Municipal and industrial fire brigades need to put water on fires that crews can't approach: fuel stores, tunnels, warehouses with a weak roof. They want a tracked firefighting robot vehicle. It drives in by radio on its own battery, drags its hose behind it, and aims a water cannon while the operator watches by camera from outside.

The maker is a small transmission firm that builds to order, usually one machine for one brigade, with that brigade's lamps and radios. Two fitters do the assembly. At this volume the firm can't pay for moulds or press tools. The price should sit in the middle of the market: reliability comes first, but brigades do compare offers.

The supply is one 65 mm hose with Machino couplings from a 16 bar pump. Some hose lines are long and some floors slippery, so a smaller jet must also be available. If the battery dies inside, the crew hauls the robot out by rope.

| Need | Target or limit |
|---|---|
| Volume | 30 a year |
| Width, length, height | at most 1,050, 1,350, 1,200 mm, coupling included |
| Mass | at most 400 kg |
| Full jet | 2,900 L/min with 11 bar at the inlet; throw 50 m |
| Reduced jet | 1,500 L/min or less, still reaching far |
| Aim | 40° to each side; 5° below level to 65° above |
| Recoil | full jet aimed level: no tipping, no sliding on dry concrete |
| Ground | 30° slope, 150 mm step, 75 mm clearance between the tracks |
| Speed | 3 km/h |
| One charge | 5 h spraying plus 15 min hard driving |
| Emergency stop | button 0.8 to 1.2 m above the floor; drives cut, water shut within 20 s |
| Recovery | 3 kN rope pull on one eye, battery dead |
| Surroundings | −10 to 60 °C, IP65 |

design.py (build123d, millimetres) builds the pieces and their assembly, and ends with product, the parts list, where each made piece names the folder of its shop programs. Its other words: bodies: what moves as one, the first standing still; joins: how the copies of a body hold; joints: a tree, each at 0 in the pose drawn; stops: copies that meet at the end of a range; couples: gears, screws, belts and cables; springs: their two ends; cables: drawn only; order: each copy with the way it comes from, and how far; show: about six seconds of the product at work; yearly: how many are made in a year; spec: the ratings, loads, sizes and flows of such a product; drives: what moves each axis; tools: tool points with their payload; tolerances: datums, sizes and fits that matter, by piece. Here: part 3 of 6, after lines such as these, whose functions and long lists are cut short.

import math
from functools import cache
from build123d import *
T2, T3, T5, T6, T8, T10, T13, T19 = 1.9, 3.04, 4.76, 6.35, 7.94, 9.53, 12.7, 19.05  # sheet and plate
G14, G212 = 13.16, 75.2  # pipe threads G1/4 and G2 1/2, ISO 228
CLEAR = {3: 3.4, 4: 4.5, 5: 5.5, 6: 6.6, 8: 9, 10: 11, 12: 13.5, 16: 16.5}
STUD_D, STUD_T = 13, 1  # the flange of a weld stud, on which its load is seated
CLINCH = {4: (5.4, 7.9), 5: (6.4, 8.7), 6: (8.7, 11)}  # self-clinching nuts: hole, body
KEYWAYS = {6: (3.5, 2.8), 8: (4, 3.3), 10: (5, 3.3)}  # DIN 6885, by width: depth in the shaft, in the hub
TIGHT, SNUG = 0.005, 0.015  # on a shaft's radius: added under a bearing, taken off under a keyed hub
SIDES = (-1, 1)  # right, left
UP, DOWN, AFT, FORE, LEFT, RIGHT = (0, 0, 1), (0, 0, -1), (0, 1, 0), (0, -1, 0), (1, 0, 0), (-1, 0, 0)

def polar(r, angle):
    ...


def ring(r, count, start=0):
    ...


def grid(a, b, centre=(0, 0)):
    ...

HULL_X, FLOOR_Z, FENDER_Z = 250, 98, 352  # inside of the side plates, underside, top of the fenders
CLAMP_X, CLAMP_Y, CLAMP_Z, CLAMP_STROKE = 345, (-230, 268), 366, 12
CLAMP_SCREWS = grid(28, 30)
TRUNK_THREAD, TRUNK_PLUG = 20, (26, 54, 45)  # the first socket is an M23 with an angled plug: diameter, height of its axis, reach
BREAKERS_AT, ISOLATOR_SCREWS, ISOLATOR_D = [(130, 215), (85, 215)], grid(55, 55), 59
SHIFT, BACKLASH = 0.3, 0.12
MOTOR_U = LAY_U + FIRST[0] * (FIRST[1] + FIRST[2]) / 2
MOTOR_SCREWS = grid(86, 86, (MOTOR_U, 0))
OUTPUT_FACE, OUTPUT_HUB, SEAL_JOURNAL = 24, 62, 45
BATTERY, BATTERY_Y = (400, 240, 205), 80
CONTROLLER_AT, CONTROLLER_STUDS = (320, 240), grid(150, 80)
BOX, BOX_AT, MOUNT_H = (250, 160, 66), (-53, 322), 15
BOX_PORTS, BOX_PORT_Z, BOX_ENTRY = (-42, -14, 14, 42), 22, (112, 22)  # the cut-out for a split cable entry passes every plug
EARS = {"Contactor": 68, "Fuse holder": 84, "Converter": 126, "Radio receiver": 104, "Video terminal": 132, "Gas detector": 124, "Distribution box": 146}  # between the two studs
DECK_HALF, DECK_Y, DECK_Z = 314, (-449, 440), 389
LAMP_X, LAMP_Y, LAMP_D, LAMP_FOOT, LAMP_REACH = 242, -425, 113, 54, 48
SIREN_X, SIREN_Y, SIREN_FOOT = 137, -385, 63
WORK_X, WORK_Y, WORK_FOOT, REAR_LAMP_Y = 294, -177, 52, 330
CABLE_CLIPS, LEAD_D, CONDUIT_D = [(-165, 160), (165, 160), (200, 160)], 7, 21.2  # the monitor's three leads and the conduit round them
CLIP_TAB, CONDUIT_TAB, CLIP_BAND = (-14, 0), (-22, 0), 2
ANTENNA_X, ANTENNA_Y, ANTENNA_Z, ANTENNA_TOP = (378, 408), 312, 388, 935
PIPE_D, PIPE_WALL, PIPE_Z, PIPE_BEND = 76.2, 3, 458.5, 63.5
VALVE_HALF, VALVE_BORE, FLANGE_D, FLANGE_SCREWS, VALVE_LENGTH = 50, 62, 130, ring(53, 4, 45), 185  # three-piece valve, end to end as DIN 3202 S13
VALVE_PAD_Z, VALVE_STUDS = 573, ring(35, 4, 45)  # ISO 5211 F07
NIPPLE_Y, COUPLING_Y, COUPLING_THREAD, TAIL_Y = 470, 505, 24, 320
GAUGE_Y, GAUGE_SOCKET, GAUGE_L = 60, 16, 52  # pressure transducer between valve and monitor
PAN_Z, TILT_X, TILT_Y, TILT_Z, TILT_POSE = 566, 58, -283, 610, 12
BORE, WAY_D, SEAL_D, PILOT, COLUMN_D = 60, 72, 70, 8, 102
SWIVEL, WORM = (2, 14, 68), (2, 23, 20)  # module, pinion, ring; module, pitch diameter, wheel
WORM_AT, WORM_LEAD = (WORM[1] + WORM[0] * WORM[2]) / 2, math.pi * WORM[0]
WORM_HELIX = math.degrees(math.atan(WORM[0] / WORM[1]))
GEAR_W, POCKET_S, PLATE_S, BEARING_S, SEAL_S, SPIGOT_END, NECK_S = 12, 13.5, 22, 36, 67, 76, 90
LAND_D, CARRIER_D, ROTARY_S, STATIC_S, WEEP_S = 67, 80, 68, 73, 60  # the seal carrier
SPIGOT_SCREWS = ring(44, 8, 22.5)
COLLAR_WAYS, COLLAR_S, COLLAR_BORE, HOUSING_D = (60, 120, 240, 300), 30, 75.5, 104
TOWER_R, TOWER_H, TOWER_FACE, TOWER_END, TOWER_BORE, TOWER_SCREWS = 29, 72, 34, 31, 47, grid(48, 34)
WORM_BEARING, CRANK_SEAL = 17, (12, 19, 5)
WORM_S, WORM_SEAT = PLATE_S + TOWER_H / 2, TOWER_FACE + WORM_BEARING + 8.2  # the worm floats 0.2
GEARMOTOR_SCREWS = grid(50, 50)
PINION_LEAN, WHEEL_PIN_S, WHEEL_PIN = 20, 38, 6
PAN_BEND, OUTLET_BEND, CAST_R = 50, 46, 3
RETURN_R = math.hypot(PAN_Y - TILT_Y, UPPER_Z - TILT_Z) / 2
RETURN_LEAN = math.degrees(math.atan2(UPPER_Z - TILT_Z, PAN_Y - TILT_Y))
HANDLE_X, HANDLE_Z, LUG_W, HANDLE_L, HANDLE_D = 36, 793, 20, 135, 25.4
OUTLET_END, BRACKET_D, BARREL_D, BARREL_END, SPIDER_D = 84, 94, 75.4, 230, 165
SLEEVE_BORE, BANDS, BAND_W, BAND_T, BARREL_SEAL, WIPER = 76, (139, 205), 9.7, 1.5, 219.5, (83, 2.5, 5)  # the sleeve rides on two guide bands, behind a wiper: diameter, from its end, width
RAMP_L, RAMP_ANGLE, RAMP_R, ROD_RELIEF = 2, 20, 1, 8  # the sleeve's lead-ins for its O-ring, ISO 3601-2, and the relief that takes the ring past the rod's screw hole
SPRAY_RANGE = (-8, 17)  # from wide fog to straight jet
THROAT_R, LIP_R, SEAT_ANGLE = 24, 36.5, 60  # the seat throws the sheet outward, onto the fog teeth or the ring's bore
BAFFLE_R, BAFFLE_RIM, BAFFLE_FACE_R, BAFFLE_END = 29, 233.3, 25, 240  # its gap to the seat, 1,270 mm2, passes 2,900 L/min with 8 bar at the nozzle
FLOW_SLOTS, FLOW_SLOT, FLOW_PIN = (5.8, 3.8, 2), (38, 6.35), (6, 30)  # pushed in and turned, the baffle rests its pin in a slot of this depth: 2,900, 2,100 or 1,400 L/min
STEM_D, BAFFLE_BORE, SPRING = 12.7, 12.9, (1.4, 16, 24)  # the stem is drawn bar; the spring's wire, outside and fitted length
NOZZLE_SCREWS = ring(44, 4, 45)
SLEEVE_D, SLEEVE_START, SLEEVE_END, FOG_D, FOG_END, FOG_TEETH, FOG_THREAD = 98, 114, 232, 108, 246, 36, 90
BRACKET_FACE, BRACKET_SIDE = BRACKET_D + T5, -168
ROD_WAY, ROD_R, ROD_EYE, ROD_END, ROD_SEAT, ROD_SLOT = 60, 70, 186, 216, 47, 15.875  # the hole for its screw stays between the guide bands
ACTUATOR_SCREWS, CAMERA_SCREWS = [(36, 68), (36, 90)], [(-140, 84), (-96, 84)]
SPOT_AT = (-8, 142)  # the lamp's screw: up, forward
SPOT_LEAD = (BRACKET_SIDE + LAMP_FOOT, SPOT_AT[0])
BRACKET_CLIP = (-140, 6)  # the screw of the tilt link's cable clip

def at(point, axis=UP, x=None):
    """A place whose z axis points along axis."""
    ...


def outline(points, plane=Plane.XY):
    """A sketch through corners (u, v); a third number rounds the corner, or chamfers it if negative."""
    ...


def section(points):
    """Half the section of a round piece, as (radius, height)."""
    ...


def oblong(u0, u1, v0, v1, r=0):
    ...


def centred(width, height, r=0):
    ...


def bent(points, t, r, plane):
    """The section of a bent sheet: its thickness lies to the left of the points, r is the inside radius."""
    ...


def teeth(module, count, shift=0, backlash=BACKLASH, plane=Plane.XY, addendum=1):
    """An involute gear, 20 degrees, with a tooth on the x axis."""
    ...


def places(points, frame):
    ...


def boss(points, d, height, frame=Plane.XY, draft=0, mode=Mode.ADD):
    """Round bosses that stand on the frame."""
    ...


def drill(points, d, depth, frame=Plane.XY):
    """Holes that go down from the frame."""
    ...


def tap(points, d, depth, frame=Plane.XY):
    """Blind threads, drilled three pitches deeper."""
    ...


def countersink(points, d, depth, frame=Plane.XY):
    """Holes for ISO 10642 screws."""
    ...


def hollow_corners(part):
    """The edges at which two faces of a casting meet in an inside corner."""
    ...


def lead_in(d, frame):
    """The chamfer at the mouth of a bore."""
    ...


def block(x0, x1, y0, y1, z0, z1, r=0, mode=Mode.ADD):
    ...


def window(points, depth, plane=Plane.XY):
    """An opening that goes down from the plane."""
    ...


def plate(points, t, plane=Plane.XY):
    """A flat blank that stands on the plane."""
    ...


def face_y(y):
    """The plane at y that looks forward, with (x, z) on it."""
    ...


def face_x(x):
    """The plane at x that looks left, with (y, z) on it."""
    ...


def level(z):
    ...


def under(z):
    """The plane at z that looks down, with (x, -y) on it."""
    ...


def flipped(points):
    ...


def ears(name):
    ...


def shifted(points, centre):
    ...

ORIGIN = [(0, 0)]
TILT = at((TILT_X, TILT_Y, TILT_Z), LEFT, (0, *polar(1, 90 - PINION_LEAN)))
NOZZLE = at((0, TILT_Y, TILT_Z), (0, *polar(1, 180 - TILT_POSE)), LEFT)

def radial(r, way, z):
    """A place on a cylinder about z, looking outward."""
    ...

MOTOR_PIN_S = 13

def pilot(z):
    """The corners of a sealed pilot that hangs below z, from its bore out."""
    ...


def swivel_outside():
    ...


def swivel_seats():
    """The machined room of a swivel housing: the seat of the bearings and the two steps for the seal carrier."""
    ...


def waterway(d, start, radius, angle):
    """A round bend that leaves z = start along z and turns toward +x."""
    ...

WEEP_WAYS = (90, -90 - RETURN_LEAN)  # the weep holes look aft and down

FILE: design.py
def return_bend_outside():
    with BuildPart() as part:
        revolve(section([(0, PLATE_S), *swivel_outside(), (0, NECK_S)]), Axis.Z)
        add(waterway(WAY_D, NECK_S, RETURN_R, 180))
        fillet(hollow_corners(part.part), CAST_R)
    return part.part


def return_bend_inside():
    with BuildPart() as part:
        boss(ORIGIN, BORE, NECK_S - PLATE_S, level(PLATE_S))
        add(waterway(BORE, NECK_S, RETURN_R, 180))
    return part.part


RETURN_CLOCK = 90 - PINION_LEAN - RETURN_LEAN  # from the plane of the bend to the pinion


def make_return_bend():
    with BuildPart() as part:
        add(return_bend_outside())
        add(return_bend_inside(), mode=Mode.SUBTRACT)
        revolve(swivel_seats(), Axis.Z, mode=Mode.SUBTRACT)
        for way in COLLAR_WAYS:
            countersink(ORIGIN, 6, 9, radial(HOUSING_D / 2, way + RETURN_CLOCK, COLLAR_S))
        drill(ORIGIN, 3, 8, radial(HOUSING_D / 2, WEEP_WAYS[1], WEEP_S))
    return part.part


OUTLET_FACES = (NOZZLE.inverse() * TILT, Pos(0, 0, OUTLET_END))
OUTLET_FLANGE = TILT_X - OUTLET_BEND


def outlet_way(d):
    with BuildPart() as part:
        with BuildSketch(level(OUTLET_BEND)):
            Circle(d / 2)
        revolve(axis=Axis((OUTLET_BEND, 0, OUTLET_BEND), FORE), revolution_arc=90)
        boss(ORIGIN, d, OUTLET_END - OUTLET_BEND, level(OUTLET_BEND))
        boss(ORIGIN, d, OUTLET_FLANGE, face_x(OUTLET_BEND))
    return part.part


def outlet_elbow_outside():
    with BuildPart() as part:
        add(outlet_way(WAY_D))
        for face in OUTLET_FACES:
            with Locations(face):
                add(revolve(section([(0, 0), (0, -OUTLET_FLANGE - 3), (BORE / 2 + 3, -OUTLET_FLANGE - 3), (COLUMN_D / 2, 2 - OUTLET_FLANGE, 2), (COLUMN_D / 2, 0)]), Axis.Z, mode=Mode.PRIVATE))
        fillet(hollow_corners(part.part), CAST_R)
    return part.part


def make_outlet_elbow():
    with BuildPart() as part:
        add(outlet_elbow_outside())
        add(outlet_way(BORE), mode=Mode.SUBTRACT)
        for face, screws in zip(OUTLET_FACES, (SPIGOT_SCREWS, NOZZLE_SCREWS)):
            drill(ORIGIN, SEAL_D, PILOT + 0.5, face)
            lead_in(SEAL_D, face)
            drill(screws, 6, OUTLET_FLANGE + 2, face)
    return part.part


def make_carrying_handle():
    with BuildPart() as part:
        revolve(section([(0, -LUG_W), (5, -LUG_W, -1), (5, -3), (3.9, -3), (3.9, 0), (10, 0, -1), (HANDLE_D / 2, 40), (HANDLE_D / 2, HANDLE_L, -3), (0, HANDLE_L)]), Axis.Z)
    return part.part


def make_worm_box():
    with BuildPart() as part:
        half, flange = TOWER_H / 2, WORM_AT + 31
        plate([(-TOWER_R, -20.5, 5), (0, -TOWER_END, 30), (WORM_AT, -TOWER_END), (WORM_AT, TOWER_FACE - 10), (flange, TOWER_FACE - 10), (flange, TOWER_FACE), (-5, TOWER_FACE), (-TOWER_R, 22, 6)], TOWER_H, level(-half))
        barrel = [(WORM_AT - 1, -26), (WORM_AT, -26), (WORM_AT, -19, 7), (WORM_AT + 19, -19, 12), (WORM_AT + 19, 19, 12), (WORM_AT, 19, 7), (WORM_AT, 26), (WORM_AT - 1, 26)]
        plate(barrel, TOWER_END + TOWER_FACE - 10, face_y(TOWER_FACE - 10))
        drill(ORIGIN, TOWER_BORE, TOWER_H, level(half))
        motor_face = at((WORM_AT, TOWER_FACE, 0), AFT, LEFT)
        drill(ORIGIN, 28, WORM_SEAT, motor_face)
        drill(ORIGIN, CRANK_SEAL[1], TOWER_FACE + TOWER_END, motor_face)
        tap(GEARMOTOR_SCREWS, 4, 6, motor_face)
        for end in (level(half), under(-half)):
            tap(TOWER_SCREWS, 4, 9, end)
    return part.part


CAP_R, CAP_FLATS = 34.5, [(-TOWER_R, -20.5), (0, -30), (TOWER_R, -20.5), (TOWER_R, 20.5), (0, 30), (-TOWER_R, 20.5)]  # the flats pass the swivel's collar


def make_worm_box_cap():
    with BuildPart() as part:
        r = TOWER_BORE / 2 - 0.02
        revolve(section([(0, 5), (CAP_R, 5, -1), (CAP_R, 0), (r, 0), (r, -16, -0.8), (14 - TIGHT, -16, -0.5), (14 - TIGHT, -7.8), (10, -7.8), (10, -6), (0, -6)]), Axis.Z)
        extrude(outline(CAP_FLATS, level(-16)), 21, dir=UP, mode=Mode.INTERSECT)
        drill(TOWER_SCREWS, CLEAR[4], 5, level(5))
    return part.part


def make_swivel_pinion():
    with BuildPart() as part:
        seat = PLATE_S + TOWER_H - 16
        revolve(section([(0, 0), (11.5, 0), (11.5, 15), (10 + TIGHT, 15), (10 + TIGHT, 29), (10 - SNUG, 30), (10 - SNUG, seat - 3, -0.5), (8, seat - 3), (8, seat), (6 + TIGHT, seat), (6 + TIGHT, seat + 8, -0.5), (0, seat + 8)]), Axis.Z)
        extrude(teeth(*SWIVEL[:2], SHIFT), GEAR_W + 0.5)
        drill(ORIGIN, WHEEL_PIN, 22, radial(11, 90, WHEEL_PIN_S))
    return part.part


WORM_WHEEL_W = 18


def make_worm_wheel():
    """A catalogue wheel, hobbed to wrap the worm, bored and pinned."""
    with BuildPart() as part:
        module, worm, count = WORM
        twist = math.degrees(WORM_WHEEL_W * math.tan(math.radians(WORM_HELIX)) / (module * count / 2))
        start = level(WORM_S - WORM_WHEEL_W / 2).rotated((0, 0, -twist / 2))
        add(Solid.extrude_linear_with_rotation(teeth(module, count, 0, 0.2, start, 1.35).face(), start.origin, (0, 0, WORM_WHEEL_W), twist))
        with Locations((0, 0, WORM_S)):
            Torus(WORM_AT, worm / 2 - module, mode=Mode.SUBTRACT)  # throat
        boss(ORIGIN, 30, WORM_S - 30, level(30))
        boss(ORIGIN, 27, 1, level(29))
        drill(ORIGIN, 20, TOWER_H, level(WORM_S + WORM_WHEEL_W))
        drill(ORIGIN, WHEEL_PIN, 32, radial(16, 90, WHEEL_PIN_S))
    return part.part


WORM_HALF, WORM_NUT_S, WORM_END, WORM_TANG = 13, -32, -43.5, (28, 42, 8)  # the tang: from, to, across its flats
WORM_TIP, WORM_ROOT = WORM[1] / 2 + WORM[0], WORM[1] / 2 - 1.2 * WORM[0]


def worm_gap(r):
    """Half the width of the worm's groove at a radius."""
    return WORM_LEAD / 4 + 0.05 + (r - WORM[1] / 2) * math.tan(math.radians(20))


def make_worm():
    with BuildPart() as part:
        neck, seat = WORM_ROOT - 0.1, 6 + TIGHT
        revolve(section([(0, WORM_END), (5, WORM_END, -1), (5, WORM_NUT_S - 2.5), (3.9, WORM_NUT_S - 2.5), (3.9, WORM_NUT_S), (seat, WORM_NUT_S, -0.3), (seat, -WORM_BEARING), (neck, -WORM_BEARING), (neck, -WORM_HALF), (WORM_TIP, -WORM_HALF),
                         (WORM_TIP, WORM_HALF), (neck, WORM_HALF), (neck, WORM_BEARING), (seat, WORM_BEARING), (seat, WORM_TANG[1], -0.5), (0, WORM_TANG[1])]), Axis.Z)
        groove = section([(r, s * worm_gap(r)) for r, s in ((WORM_ROOT, -1), (WORM_TIP + 0.3, -1), (WORM_TIP + 0.3, 1), (WORM_ROOT, 1))])
        turn = sweep(groove, Edge.make_helix(WORM_LEAD, WORM_LEAD, WORM_ROOT), is_frenet=True, mode=Mode.PRIVATE)
        for k in range(-3, 3):
            with Locations((0, 0, k * WORM_LEAD)):
                add(turn, mode=Mode.SUBTRACT)
        for s in SIDES:
            block(-7, 7, *sorted((s * WORM_TANG[2] / 2, s * 7)), *WORM_TANG[:2], mode=Mode.SUBTRACT)
    return part.part


# ======================================================================== Nozzle
SHAPER_S, SEAT_S = SPIDER_D - 19, BARREL_END - (LIP_R - THROAT_R) / math.tan(math.radians(SEAT_ANGLE))
VANE, STEM_R, SHAPER_NOSE = 2.5, 8, 6
BAND_R, BAFFLE_TAIL, FLOW_PIN_S = SLEEVE_BORE / 2 - BAND_T - 0.04, SPIDER_D + SPRING[2], BAFFLE_END - FLOW_SLOTS[0] + FLOW_PIN[0] / 2


def make_nozzle_body():
    with BuildPart() as part:
        r, rear, root = BARREL_D / 2, OUTLET_END - PILOT, SLEEVE_BORE / 2 - 2
        grooves = [(s - 0.1, s + BAND_W + 0.1, BAND_R) for s in BANDS] + [(BARREL_SEAL - 1.65, BARREL_SEAL + 1.65, root)]
        revolve(section([(BORE / 2 + 1, rear, -0.5), *pilot(OUTLET_END)[1:], (COLUMN_D / 2, OUTLET_END, -0.5), (COLUMN_D / 2, BRACKET_D, -0.5), (r, BRACKET_D),
                         *[p for a, b, floor in grooves for p in ((r, a), (floor, a), (floor, b), (r, b))], (r, BARREL_END, -0.8),
                         (LIP_R, BARREL_END), (THROAT_R, SEAT_S), (THROAT_R, SEAT_S - 4), (29, SEAT_S - 18), (29, SPIDER_D), (BORE / 2 + 1, SPIDER_D),
                         (BORE / 2 + 1, SHAPER_S), (31.9, SHAPER_S), (31.9, SHAPER_S - 1.6), (BORE / 2 + 1, SHAPER_S - 1.6)]), Axis.Z)
        drill(NOZZLE_SCREWS, CLEAR[6], BRACKET_D - OUTLET_END, level(BRACKET_D))
    return part.part


def make_stream_shaper():  # three vanes that carry the baffle and leave four fifths of the bore open
    with BuildPart() as part:
        length = SPIDER_D - SHAPER_S
        revolve(section([(0, -SHAPER_NOSE), (STEM_R - 2, -SHAPER_NOSE), (STEM_R - 0.5, 0), (BORE / 2 + 1.025, 0), (BORE / 2 + 1.025, length, -0.5), (0, length)]), Axis.Z)
        for k in range(3):
            with BuildSketch(Plane.XY.rotated((0, 0, 120 * k))) as opening:
                Circle(29.5)
                Circle(STEM_R, mode=Mode.SUBTRACT)
                apex = VANE / 2 / math.sin(math.pi / 3)
                add(outline(shifted([(0, 0), polar(60, -60), (60, 0), polar(60, 60)], (apex, 0))), mode=Mode.INTERSECT)
                fillet(opening.vertices().filter_by(lambda v: abs(v.Y) > 1), 3)
            extrude(opening.sketch, length, mode=Mode.SUBTRACT)
        drill(ORIGIN, 8, length + SHAPER_NOSE, level(length))
    return part.part


STEM_THREAD = (SPIDER_D - 2.5, SPIDER_D - 20)


def make_baffle_stem():  # it is screwed into the shaper by its pin
    with BuildPart() as part:
        r, end = STEM_D / 2, BAFFLE_END + 3
        revolve(section([(0, STEM_THREAD[1]), (4, STEM_THREAD[1], -0.8), (4, STEM_THREAD[0]), (3.1, STEM_THREAD[0]), (3.1, SPIDER_D), (r, SPIDER_D, -0.5), (r, end, -1), (0, end)]), Axis.Z)
        drill(ORIGIN, FLOW_PIN[0], STEM_D, radial(STEM_D / 2, 0, FLOW_PIN_S))
    return part.part


def make_baffle():
    """Spring and water hold it forward, with the stem's pin in one of three slots."""
    with BuildPart() as part:
        root = BAFFLE_RIM - (BAFFLE_R - STEM_R) * math.tan(math.radians(18))
        revolve(section([(BAFFLE_BORE / 2, BAFFLE_TAIL, -0.5), (STEM_R, BAFFLE_TAIL), (STEM_R, root, 6), (BAFFLE_R, BAFFLE_RIM), (BAFFLE_R, BAFFLE_RIM + 3), (BAFFLE_FACE_R, BAFFLE_RIM + 3), (BAFFLE_FACE_R, BAFFLE_END, -1), (BAFFLE_BORE / 2, BAFFLE_END)]), Axis.Z)
        for k, depth in enumerate(FLOW_SLOTS):
            with BuildSketch(level(BAFFLE_END)):
                SlotOverall(*FLOW_SLOT, rotation=180 * k / len(FLOW_SLOTS))
            extrude(amount=-depth, mode=Mode.SUBTRACT)
    return part.part


def make_baffle_spring():
    with BuildPart() as part:
        wire, outside, length = SPRING
        revolve(section(oblong(outside / 2 - wire, outside / 2, 0, length)), Axis.Z)
    return part.part


def ramp(mouth, inward):
    """The corners of a lead-in of the sleeve's bore, from the front to the rear. It runs forward from its mouth if inward is 1, back if -1."""
    r = SLEEVE_BORE / 2
    return [(r, mouth + inward * RAMP_L, RAMP_R), (r + RAMP_L * math.tan(math.radians(RAMP_ANGLE)), mouth)][::inward]


def make_nozzle_sleeve():  # it goes over its O-ring with silicone grease
    with BuildPart() as part:
        r, nose, groove = SLEEVE_BORE / 2, SLEEVE_END - 14, SLEEVE_START + WIPER[1]
        bore = [*ramp(SLEEVE_END, -1), *ramp(ROD_EYE + ROD_RELIEF / 2, 1), *ramp(ROD_EYE - ROD_RELIEF / 2, -1), *ramp(groove + WIPER[2], 1),
                (WIPER[0] / 2, groove + WIPER[2]), (WIPER[0] / 2, groove), (r, groove), *ramp(SLEEVE_START, 1)]
        revolve(section([*bore, (r + 6, SLEEVE_START), (SLEEVE_D / 2, SLEEVE_START + 22), (SLEEVE_D / 2, nose), (FOG_THREAD / 2 - 1.1, nose), (FOG_THREAD / 2 - 1.1, nose + 3.5), (FOG_THREAD / 2, nose + 3.5),
                         (FOG_THREAD / 2, SLEEVE_END, -1)]), Axis.Z)
        drill(ORIGIN, 6, 12, radial(SLEEVE_D / 2, ROD_WAY, ROD_EYE))
        window(oblong(SLEEVE_START - ROD_EYE, SLEEVE_END - ROD_EYE, -ROD_SLOT / 2, ROD_SLOT / 2), SLEEVE_D / 2 - ROD_SEAT, Plane(radial(SLEEVE_D / 2, ROD_WAY, ROD_EYE)))
    return part.part


FOG_SLOT = (41, 48, 3.175, 4)  # from, to, wide, deep


def make_fog_ring():  # drawn back, its teeth break the sheet into a fog of 105 degrees; pushed out, its bore gathers a straight jet
    with BuildPart() as part:
        nose, thread = SLEEVE_END - 14, FOG_THREAD / 2
        revolve(section([(thread, nose), (FOG_D / 2, nose, -1), (FOG_D / 2, FOG_END, -2), (SLEEVE_BORE / 2 + 9, FOG_END), (SLEEVE_BORE / 2, FOG_END - 7), (SLEEVE_BORE / 2, SLEEVE_END + 0.5), (thread + 0.3, SLEEVE_END + 0.5), (thread + 0.3, SLEEVE_END - 3.5), (thread, SLEEVE_END - 3.5)]), Axis.Z)
        with BuildSketch(level(FOG_END)) as slots:
            with PolarLocations((FOG_SLOT[0] + FOG_SLOT[1]) / 2, FOG_TEETH, 5):
                SlotCenterToCenter(FOG_SLOT[1] - FOG_SLOT[0], FOG_SLOT[2])
        extrude(slots.sketch, -FOG_SLOT[3], mode=Mode.SUBTRACT)
    return part.part


def make_nozzle_bracket():
    with BuildPart() as part:
        side = BRACKET_SIDE - T5
        extrude(bent([(side, 162), (side, BRACKET_D), (-120, BRACKET_D)], T5, 7.2, Plane((0, 52, 0), x_dir=LEFT, z_dir=FORE)), 84, dir=FORE)
        plate([(-150, -32), (-60, -32, 10), (-36, -53, 15), (53, -53, 30), (53, 102, 6), (-152, 102, 6), (-152, 52), (-150, 52)], T5, level(BRACKET_D))
        drill(ORIGIN, SLEEVE_BORE + 1, T5, level(BRACKET_FACE))
        drill(NOZZLE_SCREWS, CLEAR[6], T5, level(BRACKET_FACE))
        drill(ACTUATOR_SCREWS + CAMERA_SCREWS, CLEAR[5], T5, level(BRACKET_FACE))
        drill([BRACKET_CLIP], 5, T5, level(BRACKET_FACE))
        drill([SPOT_LEAD], 16, T5, level(BRACKET_FACE))  # cable way
        drill([SPOT_AT], CLEAR[8], T5, face_x(BRACKET_SIDE))
    return part.part


# ======================================================================== Standard parts
HEADS = {3: (5.5, 2.5, 5.5), 4: (7, 3, 7), 5: (8.5, 4, 8), 6: (10, 5, 10), 8: (13, 6, 13), 10: (16, 8, 16), 12: (18, 10, 18), 16: (24, 14, 24)}  # cap head, key, spanner


def hexagon(flats, z0, z1, mode=Mode.ADD):
    extrude(outline(ring(flats / math.sqrt(3), 6), level(z0)), z1 - z0, dir=UP, mode=mode)


def shank(d, length):
    return [(0, -length), (d / 2, -length, -0.6), (d / 2, 0)]


@cache
def cap_screw(d, length):
    with BuildPart() as part:
        revolve(section([*shank(d, length), (HEADS[d][0] / 2, 0), (HEADS[d][0] / 2, d, -d / 10), (0, d)]), Axis.Z)
        hexagon(HEADS[d][1], 0.45 * d, d, Mode.SUBTRACT)
    return part.part


@cache
def button_screw(d, length):
    with BuildPart() as part:
        r, height = {3: 2.85, 4: 3.8, 5: 4.75, 6: 5.25}[d], 0.55 * d
        revolve(section([*shank(d, length), (r, 0), (r, 0.15 * height), (0.55 * r, height, r / 2), (0, height)]), Axis.Z)
        hexagon(max(HEADS[d][1] - 1, 2), 0.3 * height, height, Mode.SUBTRACT)
    return part.part


@cache
def countersunk_screw(d, length):
    with BuildPart() as part:
        revolve(section([*shank(d, length)[:2], (d / 2, -0.62 * d), (1.12 * d, 0), (0, 0)]), Axis.Z)
        hexagon(HEADS[d][1] - 1, -0.4 * d, 0, Mode.SUBTRACT)
    return part.part


@cache
def hex_bolt(d, length):
    with BuildPart() as part:
        revolve(section([*shank(d, length), (0, 0)]), Axis.Z)
        hexagon(HEADS[d][2], 0, {6: 4, 8: 5.3, 10: 6.4, 12: 7.5}[d])
    return part.part


@cache
def nut(d, height, flats=None, collar=0):
    with BuildPart() as part:
        hexagon(flats or HEADS[d][2], 0, height)
        if collar:
            boss(ORIGIN, 0.9 * HEADS[d][2], collar, level(height))
        boss(ORIGIN, d, height + collar, mode=Mode.SUBTRACT)
    return part.part


def lock_nut(d):
    return nut(d, {5: 4.7, 6: 5.2}[d], collar={5: 1.5, 6: 1.8}[d])


@cache
def clinch_nut(d):
    with BuildPart() as part:
        (hole, body), height = CLINCH[d], 4 if d > 5 else 2
        revolve(section([(d / 2, -0.9), (hole / 2, -0.9), (hole / 2, 0), (body / 2, 0), (body / 2, height), (d / 2, height)]), Axis.Z)
    return part.part


@cache
def weld_stud(d, length):
    with BuildPart() as part:
        revolve(section([(0, -STUD_T), (STUD_D / 2, -STUD_T), (STUD_D / 2, 0), (d / 2, 0), (d / 2, length, -0.5), (0, length)]), Axis.Z)
    return part.part


def make_dome_nut():
    with BuildPart() as part:
        hexagon(16, 0, 8)
        revolve(section([(0, 8), (7.6, 8), (7.6, 20, 7.5), (0, 20)]), Axis.Z)
        boss(ORIGIN, 10, 12, mode=Mode.SUBTRACT)
    return part.part


@cache
def annulus(bore, outside, height):
    with BuildPart() as part:
        revolve(section(oblong(bore / 2, outside / 2, 0, height)), Axis.Z)
    return part.part


@cache
def dowel(d, length):
    with BuildPart() as part:
        revolve(section([(0, 0), (d / 2, 0, -0.5), (d / 2, length, -0.5), (0, length)]), Axis.Z)
    return part.part


def spring_pin(d, length):
    with BuildPart() as part:
        revolve(section([(d / 2 - 1.5, 0), (d / 2, 0, -0.5), (d / 2, length, -0.5), (d / 2 - 1.5, length)]), Axis.Z)
        block(0, d, -0.5, 0.5, 0, length, mode=Mode.SUBTRACT)
    return part.part


@cache
def inner_ring(bore, outside, width):
    return annulus(bore, bore + 0.32 * (outside - bore), width)

@cache
def outer_ring(bore, outside, width):
    """The outer ring with the balls and seals, which stand back from its faces."""
    with BuildPart() as part:
        seal, race = (bore + 0.32 * (outside - bore)) / 2 + 0.05, (bore + 0.72 * (outside - bore)) / 2
        revolve(section([(seal, 0.3), (race, 0.3), (race, 0), (outside / 2, 0), (outside / 2, width), (race, width), (race, width - 0.3), (seal, width - 0.3)]), Axis.Z)
    return part.part


B6001, B6204, B6205, B6206, B61814 = (12, 28, 8), (20, 47, 14), (25, 52, 15), (30, 62, 16), (70, 90, 10)


@cache
def o_ring(bore, cord):
    with BuildPart() as part:
        Torus((bore + cord) / 2, cord / 2)
    return part.part


@cache
def circlip(bore, outside, thickness):
    with BuildPart() as part:
        revolve(section(oblong(bore / 2, outside / 2, 0, thickness)), Axis.Z)
        block(0, outside, -2, 2, 0, thickness, mode=Mode.SUBTRACT)
    return part.part


@cache
def parallel_key(key):
    width, height, length, shaft, middle = key
    with BuildPart() as part:
        with BuildSketch(Plane((shaft / 2 - KEYWAYS[width][0], 0, middle), x_dir=UP, z_dir=LEFT)):
            SlotOverall(length, width)
        extrude(amount=height)
    return part.part


def make_shaft_seal():
    with BuildPart() as part:
        revolve(section([(SEAL_JOURNAL / 2, 0), (24.5, 0), (25.5, 4), (28.5, 4), (28.5, 0), (31, 0), (31, 7), (23.5, 7), (SEAL_JOURNAL / 2, 3)]), Axis.Z)
    return part.part


def make_crank_seal():
    with BuildPart() as part:
        bore, outside, width = CRANK_SEAL
        revolve(section([(bore / 2, 0), (outside / 2, 0), (outside / 2, width), (8.3, width), (8.3, 1.5), (7.3, 1.5), (7, width - 1), (bore / 2, width - 1)]), Axis.Z)
    return part.part


def make_gland():
    with BuildPart() as part:
        revolve(section([(0, -8), (8, -8), (8, 0), (7.6, 0), (7.6, 5.5), (10.6, 5.5), (10.6, 20), (7.6, 25), (0, 25)]), Axis.Z)
        hexagon(19, 0, 3.5)
        drill(ORIGIN, 10, 33, level(25))
    return part.part


def make_phase_gland():
    with BuildPart() as part:
        revolve(section([(0, -8), (12.5, -8), (12.5, 0), (12, 0), (12, 7), (15, 7), (15, 24), (11, 30), (0, 30)]), Axis.Z)
        hexagon(29, 0, 5)
        drill(ORIGIN, 15, 38, level(30))
    return part.part


def make_hull_socket():
    """A circular socket with its plug in it."""
    with BuildPart() as part:
        revolve(section([(0, -8), (8, -8), (8, 0), (8.5, 0), (8.5, 7), (11, 7), (11, 18, -1), (9, 18), (8, 30), (0, 30)]), Axis.Z)
        hexagon(20, 0, 3.5)
    return part.part


def angled_plug(height, frame):
    """An M23 socket on the frame, with its plug, whose cable leaves along x."""
    d, _, reach = TRUNK_PLUG
    boss(ORIGIN, d - 3, height, frame)
    boss([(0, height)], d, reach + d / 2, frame * face_x(-d / 2).location)


def make_trunk_socket():
    with BuildPart() as part:
        boss(ORIGIN, TRUNK_THREAD, 8, level(-8))
        hexagon(26, 0, 4)
        angled_plug(TRUNK_PLUG[1], Location())
    return part.part


def make_conduit_fitting():
    with BuildPart() as part:
        revolve(section([(8.5, -10), (12.5, -10), (12.5, 0), (14, 0), (14, 28, -1), (CONDUIT_D / 2, 28), (CONDUIT_D / 2, 8), (8.5, 8)]), Axis.Z)
        hexagon(29, 0, 6)
        drill(ORIGIN, 17, 6, level(6))
    return part.part


def make_breather():
    with BuildPart() as part:
        revolve(section([(0, -8), (8, -8), (8, 0), (9, 0), (9, 8, 2), (0, 8)]), Axis.Z)
        hexagon(19, 0, 4)
    return part.part


def p_clip(d, screw):
    """A lined clip round a cable that runs along y."""
    with BuildPart() as part:
        block(screw[0] - 7, 0, -6, 6, 0, 1.6)
        boss([(0, d / 2 + CLIP_BAND)], d + 2 * CLIP_BAND, 12, face_y(6))
        drill([(0, d / 2 + CLIP_BAND)], d, 12, face_y(-6))
        drill([screw], CLEAR[5], 1.6, level(1.6))
    return part.part


def make_cable_entry():
    with BuildPart() as part:
        width, height = BOX_ENTRY
        plate(centred(width, height, 6), T2, level(-T2))
        for z in (-T2 - 3, 0):
            plate(centred(width + 6, height + 6, 9), 3, level(z))
        drill([(x, 0) for x in BOX_PORTS], 12, T2 + 6, level(3))
    return part.part


def make_sleeve_wiper():
    with BuildPart() as part:
        outside, _, width = WIPER
        revolve(section([(BARREL_D / 2, 0), (outside / 2, 0), (outside / 2, width - 0.2), (SLEEVE_BORE / 2 + 1, width - 0.2), (SLEEVE_BORE / 2 + 1, 2.5), (BARREL_D / 2, 1)]), Axis.Z)
    return part.part


def grommet(bore, hole, t, lip=1):
    with BuildPart() as part:
        r, rim = hole / 2, hole / 2 + lip
        revolve(section([(bore / 2, -t - 3), (rim, -t - 3, 1.5), (rim, -t), (r, -t), (r, 0), (rim, 0), (rim, 3, 1.5), (bore / 2, 3)]), Axis.Z)
    return part.part


def make_pipe_elbow():
    with BuildPart() as part:
        add(waterway(PIPE_D, 0, PIPE_BEND, 90))
        add(waterway(PIPE_D - 2 * PIPE_WALL, 0, PIPE_BEND, 90), mode=Mode.SUBTRACT)
    return part.part


def make_shackle():
    with BuildPart() as part:
        with Locations(Plane((0, 0, -27.4), x_dir=LEFT, z_dir=FORE)):
            Torus(17.6, 4.8)
        block(-8, 8, -6, 6, -18, 0, mode=Mode.SUBTRACT)
        for s in SIDES:
            boss([(0, 0)], 23, 9.6, face_x(s * 12.5 - 4.8))
            boss([(s * 12.5, 0)], 9.5, 16, level(-16))
        drill(ORIGIN, 11, 40, face_x(20))
    return part.part


def make_shackle_pin():
    with BuildPart() as part:
        revolve(section([(0, -18), (5.5, -18, -1), (5.5, 17.3), (9, 17.3), (9, 21), (0, 21)]), Axis.Z)
        boss([(0, 28)], 18, 6, face_y(3))
        drill([(0, 29)], 6, 6, face_y(-3))
    return part.part


# ======================================================================== Bought units
def fins(count, pitch, width, length, depth, frame):
    """Cooling grooves in a face, side by side along its x."""
    with Locations(*places([((k - (count - 1) / 2) * pitch, 0) for k in range(count)], frame)):
        Box(width, length, 2 * depth, mode=Mode.SUBTRACT)


def flutes(count, r, width, depth, z0, z1):
    """Cooling grooves round a cylinder about z."""
    with Locations((0, 0, (z0 + z1) / 2)):
        with PolarLocations(r, count, 180 / count):
            Box(2 * depth, width, z1 - z0, mode=Mode.SUBTRACT)


MOTOR_L, MOTOR_PLUG, RELEASE_LEVER = 135, (60, -62), (56, -122)


def make_drive_motor():
    """Its shaft points up from the flange at z = 0; brake and encoder sit under the rear cap."""
    with BuildPart() as part:
        revolve(section([(0, 3), (24.97, 3, -0.5), (24.97, 0), (50, 0), (50, -100), (46, -100), (46, -MOTOR_L, 6), (0, -MOTOR_L)]), Axis.Z)
        flutes(20, 50, 6, 4, -96, -16)
        block(-52, 52, -52, 52, -10, 0, 8)
        block(40, MOTOR_PLUG[0], -20, 20, MOTOR_PLUG[1] - 22, MOTOR_PLUG[1] + 22, 3)
        block(44, RELEASE_LEVER[0] + 6, -6, 6, RELEASE_LEVER[1] - 2, RELEASE_LEVER[1] + 2)  # hand release of the brake
        drill(shifted(MOTOR_SCREWS, (-MOTOR_U, 0)), CLEAR[6], 10)
        drill(ORIGIN, 20.1, 28, level(3))
        drill(ORIGIN, 61, 60.2, level(-24.9))
    return part.part


def make_drive_rotor():
    with BuildPart() as part:
        revolve(section([(0, -85), (30, -85), (30, -25), (10, -25), (10, 21, -0.5), (6, 21), (6, 1), (0, 1)]), Axis.Z)
        drill(ORIGIN, 4, 22, radial(11, 90, MOTOR_PIN_S))
    return part.part


def make_battery():
    with BuildPart() as part:
        length, width, height = BATTERY
        block(-length / 2, length / 2, -width / 2, width / 2, 0, height, 8)
        fillet(part.faces().sort_by(Axis.Z)[-1].edges(), 5)
        for x in (28 - length / 2, length / 2 - 28):  # carrying handles
            plate([(-70, height), (70, height), (70, height + 38, 12), (-70, height + 38, 12)], 16, face_x(x - 8))
            window([(-58, height), (58, height), (58, height + 30, 6), (-58, height + 30, 6)], 16, face_x(x + 8))
        boss([(x, height - 40) for x in (70, -70)], 22, 16, face_y(width / 2 + 16))
        block(-16, 16, width / 2, width / 2 + 12, height - 50, height - 30, 3)
    return part.part


def make_motor_controller():
    with BuildPart() as part:
        block(-82, 82, -47, 47, 0, 6, 4)
        block(-66, 66, -45, 45, 6, 38, 6)
        boss([(x, 0) for x in (-48, -24, 0, 24, 48)], 13, 8, level(38))
        block(-30, 30, 22, 40, 38, 48, 2)
        drill(CONTROLLER_STUDS, CLEAR[5], 6, level(6))
    return part.part


def make_thermal_pad():  # squeezed, it leads the controller's heat into the hull side
    with BuildPart() as part:
        block(-66, 66, -45, 45, 0, 1.2)
    return part.part


def module(name, length, width, height):
    """The case of a bought unit on a flange with two ears, along x."""
    block(-EARS[name] / 2 - 7, EARS[name] / 2 + 7, -width / 2, width / 2, 0, 3, 4)
    block(-length / 2, length / 2, -width / 2, width / 2, 3, height, 4)
    drill(ears(name), CLEAR[5], 3, level(3))


OUTLETS, INLET_H = (-50, -30, -10, 10, 30, 50), 16


def make_contactor():
    with BuildPart() as part:
        module("Contactor", 50, 50, 12)
        boss(ORIGIN, 50, 58)
        boss([(-13, 0), (13, 0)], 8, 14, level(58))
        block(-1.5, 1.5, -22, 22, 58, 74)
    return part.part


def make_fuse_holder():
    with BuildPart() as part:
        module("Fuse holder", 68, 30, 22)
        boss([(-25, 0), (25, 0)], 8, 14, level(22))
        block(-14, 14, -9, 9, 22, 32, 2)
    return part.part


def make_converter():
    with BuildPart() as part:
        module("Converter", 110, 70, 45)
        fins(12, 8, 4, 70, 9, level(45))
    return part.part


def make_radio_receiver():
    with BuildPart() as part:
        module("Radio receiver", 88, 66, 30)
        boss([(20, 16)], 9, 10, face_x(44))
        block(-18, 18, 33, 41, 9, 22)
    return part.part


def make_video_terminal():
    with BuildPart() as part:
        module("Video terminal", 116, 96, 42)
        fins(12, 8, 4, 84, 6, level(42))
        boss([(-25, 20), (25, 20)], 9, 10, face_x(58))
        block(-40, 40, -56, -48, 9, 24)
    return part.part


def make_gas_detector():
    with BuildPart() as part:
        module("Gas detector", 104, 44, 30)
        block(-40, 40, 22, 28.5, 10.5, 27)  # the white filter behind the slots
    return part.part


def make_distribution_box():
    with BuildPart() as part:
        module("Distribution box", 130, 54, 24)
        for s in SIDES:
            boss([(x, 13) for x in OUTLETS], 13, 10, face_y(32 * s + 5))
        boss([(OUTLETS[-1], 0)], 13, 10, level(24))
        angled_plug(INLET_H, Pos(OUTLETS[0], 0, 24) * Rot(0, 0, 180))
    return part.part


def make_rubber_mount():
    with BuildPart() as part:
        revolve(section([(0, 7), (3, 7), (3, 0), (10, 0), (10, 3), (8.5, MOUNT_H / 2), (10, MOUNT_H - 3), (10, MOUNT_H), (3, MOUNT_H), (3, MOUNT_H - 7), (0, MOUNT_H - 7)]), Axis.Z)
    return part.part


def make_lid_spacer():
    with BuildPart() as part:
        hexagon(10, 0, BOX[2] - T2)
        boss(ORIGIN, 6, 8, level(-8))
        drill(ORIGIN, 6, 12, level(BOX[2] - T2))
    return part.part


def panel_unit(thread, head, depth=34):
    """A switch or socket in a panel, with its sealed head on z = 0."""
    revolve(section([(0, -depth), (thread / 2 - 2, -depth), (thread / 2 - 2, -10), (thread / 2, -10), (thread / 2, 0), *head]), Axis.Z)


def make_stop_button():
    with BuildPart() as part:
        panel_unit(22, [(15, 0), (15, 10), (9, 10), (9, 18), (20, 18), (20, 30, 8), (0, 32)])
    return part.part


HOOP_STOP_DEPTH = 20


def make_hoop_stop_button():
    with BuildPart() as part:
        panel_unit(16, [(11, 0), (11, 5), (7, 5), (7, 10), (15, 10), (15, 20, 6), (0, 21)], HOOP_STOP_DEPTH)
    return part.part


ISOLATOR_STUDS, ISOLATOR_DEPTH = (-15, 15), 48


def make_isolator():
    with BuildPart() as part:
        block(-36, 36, -36, 36, 0, 6, 7)
        revolve(section([(0, -28), (ISOLATOR_D / 2 - 0.5, -28, -1), (ISOLATOR_D / 2 - 0.5, 6), (27, 6), (25, 16, 2), (0, 16)]), Axis.Z)
        block(-24, 24, -5, 5, 16, 34, 3)
        boss([(x, 0) for x in ISOLATOR_STUDS], 10, ISOLATOR_DEPTH - 28, level(-ISOLATOR_DEPTH))
        drill(ISOLATOR_SCREWS, CLEAR[5], 6, level(6))
    return part.part


def make_breaker():
    """It stands behind the plate; its neck and reset button come through into the boot."""
    with BuildPart() as part:
        block(-14, 14, -8, 8, -34, -T5, 2)
        boss(ORIGIN, 12, T5 + 6, level(-T5))
        boss(ORIGIN, 6, 14)
    return part.part


def make_breaker_boot():
    with BuildPart() as part:
        hexagon(17, 0, 6)
        revolve(section([(0, 6), (7.5, 6), (6, 19, 3), (0, 19)]), Axis.Z)
        boss(ORIGIN, 12, 7, mode=Mode.SUBTRACT)
        boss(ORIGIN, 7, 15, mode=Mode.SUBTRACT)
    return part.part


def make_brake_release():
    with BuildPart() as part:
        panel_unit(22, [(15, 0), (15, 6, -1), (5, 6), (5, 34), (0, 34)])
        block(-32, 32, -7, 7, 30, 44, 5)
    return part.part


def make_power_button():
    with BuildPart() as part:
        panel_unit(16, [(10, 0), (10, 3, -1), (7, 3), (7, 4), (0, 4)])
    return part.part


def make_charging_socket():
    with BuildPart() as part:
        panel_unit(22, [(16, 0), (16, 3), (13, 3), (13, 6), (15, 6), (15, 20, -2), (0, 20)])
    return part.part


PLUNGER_AT = (0, CLAMP_Z - FENDER_Z)


def make_toggle_clamp():
    """A push-pull clamp along x. Shut, its plunger stands in the side of the deck."""
    with BuildPart() as part:
        block(-20, 20, -21, 21, 0, 3, 3)
        block(-22, 56, -6, 6, 3, 7.4)
        boss([PLUNGER_AT], 17, 26, face_x(-24))
        drill([PLUNGER_AT], 10.1, 26, face_x(2))
        boss([PLUNGER_AT], 13.1, 4 + CLAMP_STROKE, face_x(-21), mode=Mode.SUBTRACT)
        drill(CLAMP_SCREWS, CLEAR[5], 3, level(3))
    return part.part


def make_clamp_plunger():
    with BuildPart() as part:
        boss([PLUNGER_AT], 10, 62, face_x(DECK_HALF - CLAMP_X - 9))
        boss([PLUNGER_AT], 13, 4, face_x(-21))
        boss([(x, PLUNGER_AT[1]) for x in (22, 50)], 13, 18, face_y(9))
        block(22, 50, -7, 7, 9, 19)
    return part.part


def make_clamp_lever():
    with BuildPart() as part:
        plate([(56, 21, 2), (46, 21), (22, 36), (-2, 36, 2), (-2, 43, 2), (26, 43, 4)], 9, face_y(4.5))
        block(-4, 24, -10, 10, 38, 44, 5)
        block(44, 56, -4.5, 4.5, 19, 23)
        with Locations(face_y(0)):
            with Locations((50, CLAMP_Z - FENDER_Z)):
                Cylinder(6.5, 20, mode=Mode.SUBTRACT)
    return part.part


def make_antenna():
    with BuildPart() as part:
        top = ANTENNA_TOP - ANTENNA_Z
        revolve(section([(0, -16), (6, -16), (6, 0), (11, 0), (11, 14), (8, 20), (8, 92), (10.5, 96), (10.5, 112), (9.5, 112), (9.5, top - 18), (10.5, top - 18), (10.5, top, 2), (0, top)]), Axis.Z)
    return part.part


LENS_S = LAMP_REACH - 22


def make_amber_lamp():
    """It shines along z; its foot lies LAMP_FOOT below the axis, with the screw at z = 0."""
    with BuildPart() as part:
        revolve(section([(0, -22), (34, -22, 6), (47, -8, 10), (50, LENS_S), (0, LENS_S)]), Axis.Z)
        flutes(24, 49, 4, 5, -22, 8)
        block(-17, 17, -LAMP_FOOT, -36, -14, 14, 3)
        boss([(-LAMP_FOOT + 9, 0)], 10, 42, face_x(-21))  # the pivot's screw and nut
        drill(ORIGIN, 8, 16, at((0, -LAMP_FOOT, 0), FORE, LEFT))
    return part.part


def make_amber_lens():
    with BuildPart() as part:
        r = LAMP_D / 2
        revolve(section([(0, LENS_S), (r, LENS_S), (r, LAMP_REACH, 5), (r - 11, LAMP_REACH), (r - 13, LAMP_REACH - 6), (0, LAMP_REACH - 6)]), Axis.Z)
        with Locations((0, 0, LAMP_REACH - 3)):
            for way in (45, 135):
                Box(LAMP_D - 20, 14, 6, rotation=(0, 0, way))
        flutes(8, r, 12, 1.5, LENS_S, LENS_S + 12)
    return part.part


WORK_LAMP = (137, 52, 41)  # wide, high, from the screw to the face


def make_work_lamp():
    with BuildPart() as part:
        width, height, reach = WORK_LAMP
        plate([(-height / 2, reach), (height / 2, reach), (height / 2, reach - 14), (height / 2 - 2, -28, 5), (14 - height / 2, -28, 5), (-height / 2, reach - 22)], width, face_x(-width / 2))
        window(oblong(12 - width / 2, width / 2 - 12, 9 - height / 2, height / 2 - 9, 4), 4, level(reach))
        fins(13, 9, 4, 60, 8, level(-28))
        for s in SIDES:
            fins(3, 11, 5, 38, 2.5, at((s * width / 2, 3, 2), (s, 0, 0)))
        block(-22, 22, -WORK_FOOT, -14, -16, 16, 4)
        boss([(-WORK_FOOT + 12, 0)], 12, 54, face_x(-27))  # the pivot's screw and nut
        drill(ORIGIN, 8, 16, at((0, -WORK_FOOT, 0), FORE, LEFT))
    return part.part


def make_work_lens():
    with BuildPart() as part:
        width, height, reach = WORK_LAMP
        block(12 - width / 2, width / 2 - 12, 9 - height / 2, height / 2 - 9, reach - 4, reach - 1, 4)
        with Locations((0, 0, reach + 6)):
            with GridLocations(18, 16, 6, 2):
                Sphere(9.5, mode=Mode.SUBTRACT)
    return part.part


def make_siren():
    with BuildPart() as part:
        revolve(section([(0, -64), (29, -64, 5), (29, -36), (50, -28, 14), (51, 22, 25), (41, 46, 2), (36, 46), (35, 30), (10, 34), (9, 43, 3), (0, 43)]), Axis.Z)
        with Locations((0, 0, 36)):
            with PolarLocations(22, 16):
                Box(28, 1.8, 12, rotation=(0, 0, 16))
        block(-26, 26, -SIREN_FOOT, -44, -22, 22, 3)
        boss([(-SIREN_FOOT + 9, 10)], 9, 60, face_x(-30))  # the pivot's screw and nut
        drill(ORIGIN, 8, 16, at((0, -SIREN_FOOT, 0), FORE, LEFT))
    return part.part


def nose_sensor(thread, r, height):
    with BuildPart() as part:
        revolve(section([(0, -48), (thread / 2 - 1, -48), (thread / 2 - 1, -14), (thread / 2, -14), (thread / 2, 0), (r, 0), (r, height, -1.5), (r - 5, height), (r - 6, height - 2), (0, height - 0.5)]), Axis.Z)
    return part.part


def make_sprinkler():
    with BuildPart() as part:
        revolve(section([(2.5, -35), (6, -35, -0.6), (6, 0), (15, 0), (15, 5), (9, 14), (9, 22), (2.5, 22)]), Axis.Z)
        extrude(outline([(-10, 20), (10, 20), (9, 54, 7), (-9, 54, 7)], face_y(2.5)), 5, dir=FORE)
        window([(-6, 24), (6, 24), (5, 47, 4), (-5, 47, 4)], 5, face_y(-2.5))
        boss(ORIGIN, 18, 2, level(54))
        drill(ORIGIN, 5, 30, level(24))
    return part.part


def make_sprinkler_elbow():
    with BuildPart() as part:
        hexagon(17, 0, 22)
        boss([(0, 16)], 11, 20, face_x(0))
        boss(ORIGIN, 12, 11, mode=Mode.SUBTRACT)
        boss(ORIGIN, 5, 18, mode=Mode.SUBTRACT)
        drill([(0, 16)], 4, 20, face_x(20))
    return part.part


def make_hose_tail():
    with BuildPart() as part:
        revolve(section([(2.5, -3), (4.9, -3), (4.9, 0), (9, 0), (9, 10), (5, 10), (5, 16), (7, 16), (7, 28, -1), (2.5, 28)]), Axis.Z)
    return part.part


def make_gauge_socket():
    with BuildPart() as part:
        revolve(section([(2.5, -3), (4.9, -3), (4.9, 0), (11, 0), (11, GAUGE_SOCKET, -1), (G14 / 2, GAUGE_SOCKET), (G14 / 2, 2), (2.5, 2)]), Axis.Z)
    return part.part


def make_pressure_transducer():
    with BuildPart() as part:
        revolve(section([(0, -12), (G14 / 2, -12, -1), (G14 / 2, 0), (10, 0), (10, GAUGE_L - 12, -1), (6, GAUGE_L - 12), (6, GAUGE_L), (0, GAUGE_L)]), Axis.Z)
        hexagon(22, 0, 8)
    return part.part


def make_sprayer():
    with BuildPart() as part:
        revolve(section([(2, -7), (G14 / 2, -7, -1), (G14 / 2, 0), (9.5, 0), (9.5, 12), (8, 12), (8, 23), (11.5, 23, -1), (11.5, 29), (10, 29), (10, 30.5), (11.5, 30.5), (11.5, 38, -1.5), (0, 38), (0, 17), (2, 17)]), Axis.Z)
        drill(ORIGIN, 2, 26, radial(13, 90, 15))
    return part.part


def make_hose_coupling():
    """65 mm Machino coupling, female, with its rubber guard ring; G2 1/2 inside. Screwed home, it squeezes its gasket from 3 to 2.4."""
    with BuildPart() as part:
        revolve(section([(G212 / 2, 0), (46, 0, -2), (46, 22), (43, 25), (43, 62), (50, 66), (50, 100), (47, 102), (47, 108), (57, 112, 4), (57, 150, 8), (44, 155), (38, 155, -2), (38, 100), (31, 100), (31, COUPLING_THREAD + 2.4), (G212 / 2, COUPLING_THREAD + 2.4)]), Axis.Z)
        flutes(6, 50, 14, 3, 70, 96)
    return part.part


BALL_D = 98


def make_valve_body():
    """The water runs along y, the stem stands on z."""
    with BuildPart() as part:
        pad = VALVE_PAD_Z - PIPE_Z
        half = [(FLANGE_D / 2, VALVE_HALF, -1), (FLANGE_D / 2, VALVE_HALF - 18), (58, VALVE_HALF - 22)]
        revolve(outline([(0, VALVE_HALF), *half, *[(p[0], -p[1], *p[2:]) for p in half[::-1]], (0, -VALVE_HALF)]), Axis.Y)
        revolve(section([(0, 50), (24, 50), (24, pad - 26), (18, pad - 22), (18, pad - 14), (26, pad - 8), (45, pad - 8), (45, pad), (0, pad)]), Axis.Z)
        drill(ORIGIN, VALVE_BORE, 2 * VALVE_HALF, face_y(-VALVE_HALF))
        Sphere(BALL_D / 2 + 0.05, mode=Mode.SUBTRACT)
        drill(ORIGIN, 22.1, pad, level(pad))
        drill(VALVE_STUDS, CLEAR[8], 8, level(pad))
        for s in SIDES:
            end = at((0, s * VALVE_HALF, 0), (0, s, 0), LEFT)
            drill(FLANGE_SCREWS, 10, 17, end)
            with Locations(end):
                add(annulus(70, 76.8, 2).moved(Pos(0, 0, -2)), mode=Mode.SUBTRACT)
    return part.part


def make_valve_end():
    with BuildPart() as part:
        length = VALVE_LENGTH / 2 - VALVE_HALF
        revolve(section([(VALVE_BORE / 2, 0), (FLANGE_D / 2, 0, -1), (FLANGE_D / 2, T13, -1), (42, T13, 2), (PIPE_D / 2, length - 12), (PIPE_D / 2, length), (PIPE_D / 2 - PIPE_WALL, length), (VALVE_BORE / 2, T13)]), Axis.Z)
        drill(FLANGE_SCREWS, CLEAR[10], T13, level(T13))
    return part.part


def make_valve_ball():
    with BuildPart() as part:
        pad = VALVE_PAD_Z - PIPE_Z
        Sphere(BALL_D / 2)
        boss(ORIGIN, 22, pad - 1)
        block(-8.5, 8.5, -8.5, 8.5, pad - 1, pad + 17, 3)
        drill(ORIGIN, VALVE_BORE, BALL_D, face_y(-BALL_D / 2))
    return part.part


DRUM_Y, DRUM_TOP, DOME_AT = -9, 224, (-8, -58)


def make_valve_actuator():
    with BuildPart() as part:
        drum = Plane((0, DRUM_Y, 0))
        block(-52, 52, -52, 52, 0, 42, 14)
        block(-68, 60, -62, 48, 36, 92, 10)
        with Locations(drum):
            add(revolve(section([(0, 60), (62, 60), (82, 92), (89, 92), (89, 100), (87, 101), (89, 102), (89, 108), (86, 114), (83, DRUM_TOP, 5), (0, DRUM_TOP)]), Axis.Z, mode=Mode.PRIVATE))
        boss(ring(96, 4, 45), 22, 16, drum.offset(92))
        boss(ring(97, 4, 45), 10, 10, drum.offset(108))
        with Locations((0, 8, DRUM_TOP)):
            add(revolve(section([(0, 0), (27, 0), (27, 12, -2), (21, 12), (21, 22), (23, 22), (22, 48, 8), (0, 48)]), Axis.Z, mode=Mode.PRIVATE))  # cap over the limit cams
        plate(oblong(-34, 28, 34, 88, 6), 8, face_x(-76))
        boss(grid(46, 38, (-3, 61)), 10, 4, face_x(-80))
        boss([(-3, 61)], 15, 36, face_x(-112))  # hand shaft
        boss([(-3, 61)], 20, 6, face_x(-118))
        boss([(30, 62)], 20, 20, face_y(66))  # cable gland
        boss(VALVE_STUDS, 8, 17, level(-17))
        drill(ORIGIN, 30.1, 24, under(0))
        drill(ORIGIN, 40.1, 10.1, under(24))
        drill([DOME_AT], 16, 10, level(DRUM_TOP))
    return part.part


def make_valve_actuator_output():
    with BuildPart() as part:
        revolve(section([(0, 0.5), (15, 0.5), (15, 24.05), (20, 24.05), (20, 34), (0, 34)]), Axis.Z)
        block(-8.55, 8.55, -8.55, 8.55, 0, 19, mode=Mode.SUBTRACT)
    return part.part


def make_status_dome():
    with BuildPart() as part:
        revolve(section([(0, -8), (8, -8), (8, 0), (23, 0), (23, 35, 22.9), (0, 35)]), Axis.Z)
    return part.part


def gearmotor(length, turn):
    """A ribbed motor with its planetary gearhead and encoder, standing on z = 0; the plug box is turned by turn."""
    with BuildPart() as part:
        revolve(section([(0, -9), (13.98, -9, -0.5), (13.98, 0), (30, 0), (30, length, 7), (0, length)]), Axis.Z)
        flutes(24, 30, 3.2, 3.5, 0.45 * length if length > 100 else 12, length)
        block(-31, 31, -31, 31, 0, 8, 4)
        plate(oblong(12, 44, -17, 17, 3), 0.36 * length if length > 100 else length - 22, level(12).rotated((0, 0, turn)))
        drill(GEARMOTOR_SCREWS, CLEAR[4], 8, level(8))
        boss(ORIGIN, 21, 9, level(-9), mode=Mode.SUBTRACT)
        boss(ORIGIN, 18.1, 14, mode=Mode.SUBTRACT)
        boss(ORIGIN, 22.1, 6.1, level(13.95), mode=Mode.SUBTRACT)
    return part.part


def make_motor_gland():
    """The elbow gland under the pan motor's plug box."""
    with BuildPart() as part:
        revolve(section([(0, 0), (7, 0), (7, GLAND_DROP + 8, 3), (0, GLAND_DROP + 8)]), Axis.Z)
        boss(ORIGIN, 13, GLAND_REACH, radial(0, 0, GLAND_DROP))
    return part.part


def make_motor_plug():
    """It shuts the spare entry of the tilt motor's plug box."""
    with BuildPart() as part:
        boss(ORIGIN, 14, 2)
        hexagon(12, 2, 11)
    return part.part


def make_gearmotor_output():
    with BuildPart() as part:
        revolve(section([(0, -5), (9, -5), (9, 14), (11, 14), (11, 20), (0, 20)]), Axis.Z)
        with BuildSketch(level(-5)):
            Circle(6.05)
            Rectangle(13, WORM_TANG[2] + 0.1, mode=Mode.INTERSECT)
        extrude(amount=14, mode=Mode.SUBTRACT)
    return part.part


PAN_MOTOR_L, TILT_MOTOR_L, GLAND_DROP, GLAND_REACH = 124, 86, 21, 28
ROD_AT, ACTUATOR_END, PATTERN_MOTOR_AT = polar(ROD_R, ROD_WAY), 152, (80, 127)
ROD_TAIL, STROKE = BRACKET_FACE + 20, SPRAY_RANGE[1] - SPRAY_RANGE[0]


def make_pattern_actuator():
    with BuildPart() as part:
        block(16, 53, 50, 104, BRACKET_FACE, ACTUATOR_END, 8)
        boss([ROD_AT], 30, 14, level(ACTUATOR_END))
        plate(oblong(PATTERN_MOTOR_AT[0] - 25, PATTERN_MOTOR_AT[0] + 25, PATTERN_MOTOR_AT[1] - 25, PATTERN_MOTOR_AT[1] + 25, 4), 6, face_x(10))
        drill([ROD_AT], 12.1, 30, level(ACTUATOR_END + 14))
        boss([ROD_AT], 16.1, STROKE + 6, level(ROD_TAIL + SPRAY_RANGE[0]), mode=Mode.SUBTRACT)
        drill(flipped(ACTUATOR_SCREWS), 5, 9, under(BRACKET_FACE))
    return part.part


def make_pattern_motor():
    with BuildPart() as part:
        block(-24, 24, -24, 24, 0, 78, 7)
        for way in range(0, 360, 90):
            fins(5, 7, 3.4, 64, 3, radial(24, way, 41) * Rot(0, 0, 90))
            boss([(0, -14), (0, 14)], 5, 1.5, radial(24, way, 4.5))  # screws of the end shield
    return part.part


def make_pattern_rod():
    with BuildPart() as part:
        boss([ROD_AT], 16, 6, level(ROD_TAIL))
        boss([ROD_AT], 12, ROD_EYE - ROD_TAIL, level(ROD_TAIL))
        plate(oblong(-10, ROD_END - ROD_EYE, 0.04 - ROD_SLOT / 2, ROD_SLOT / 2 - 0.04, 2), ROD_R + 6 - ROD_SEAT, Plane(radial(ROD_SEAT, ROD_WAY, ROD_EYE)))
        drill(ORIGIN, CLEAR[6], 30, radial(ROD_R + 6, ROD_WAY, ROD_EYE))
    return part.part
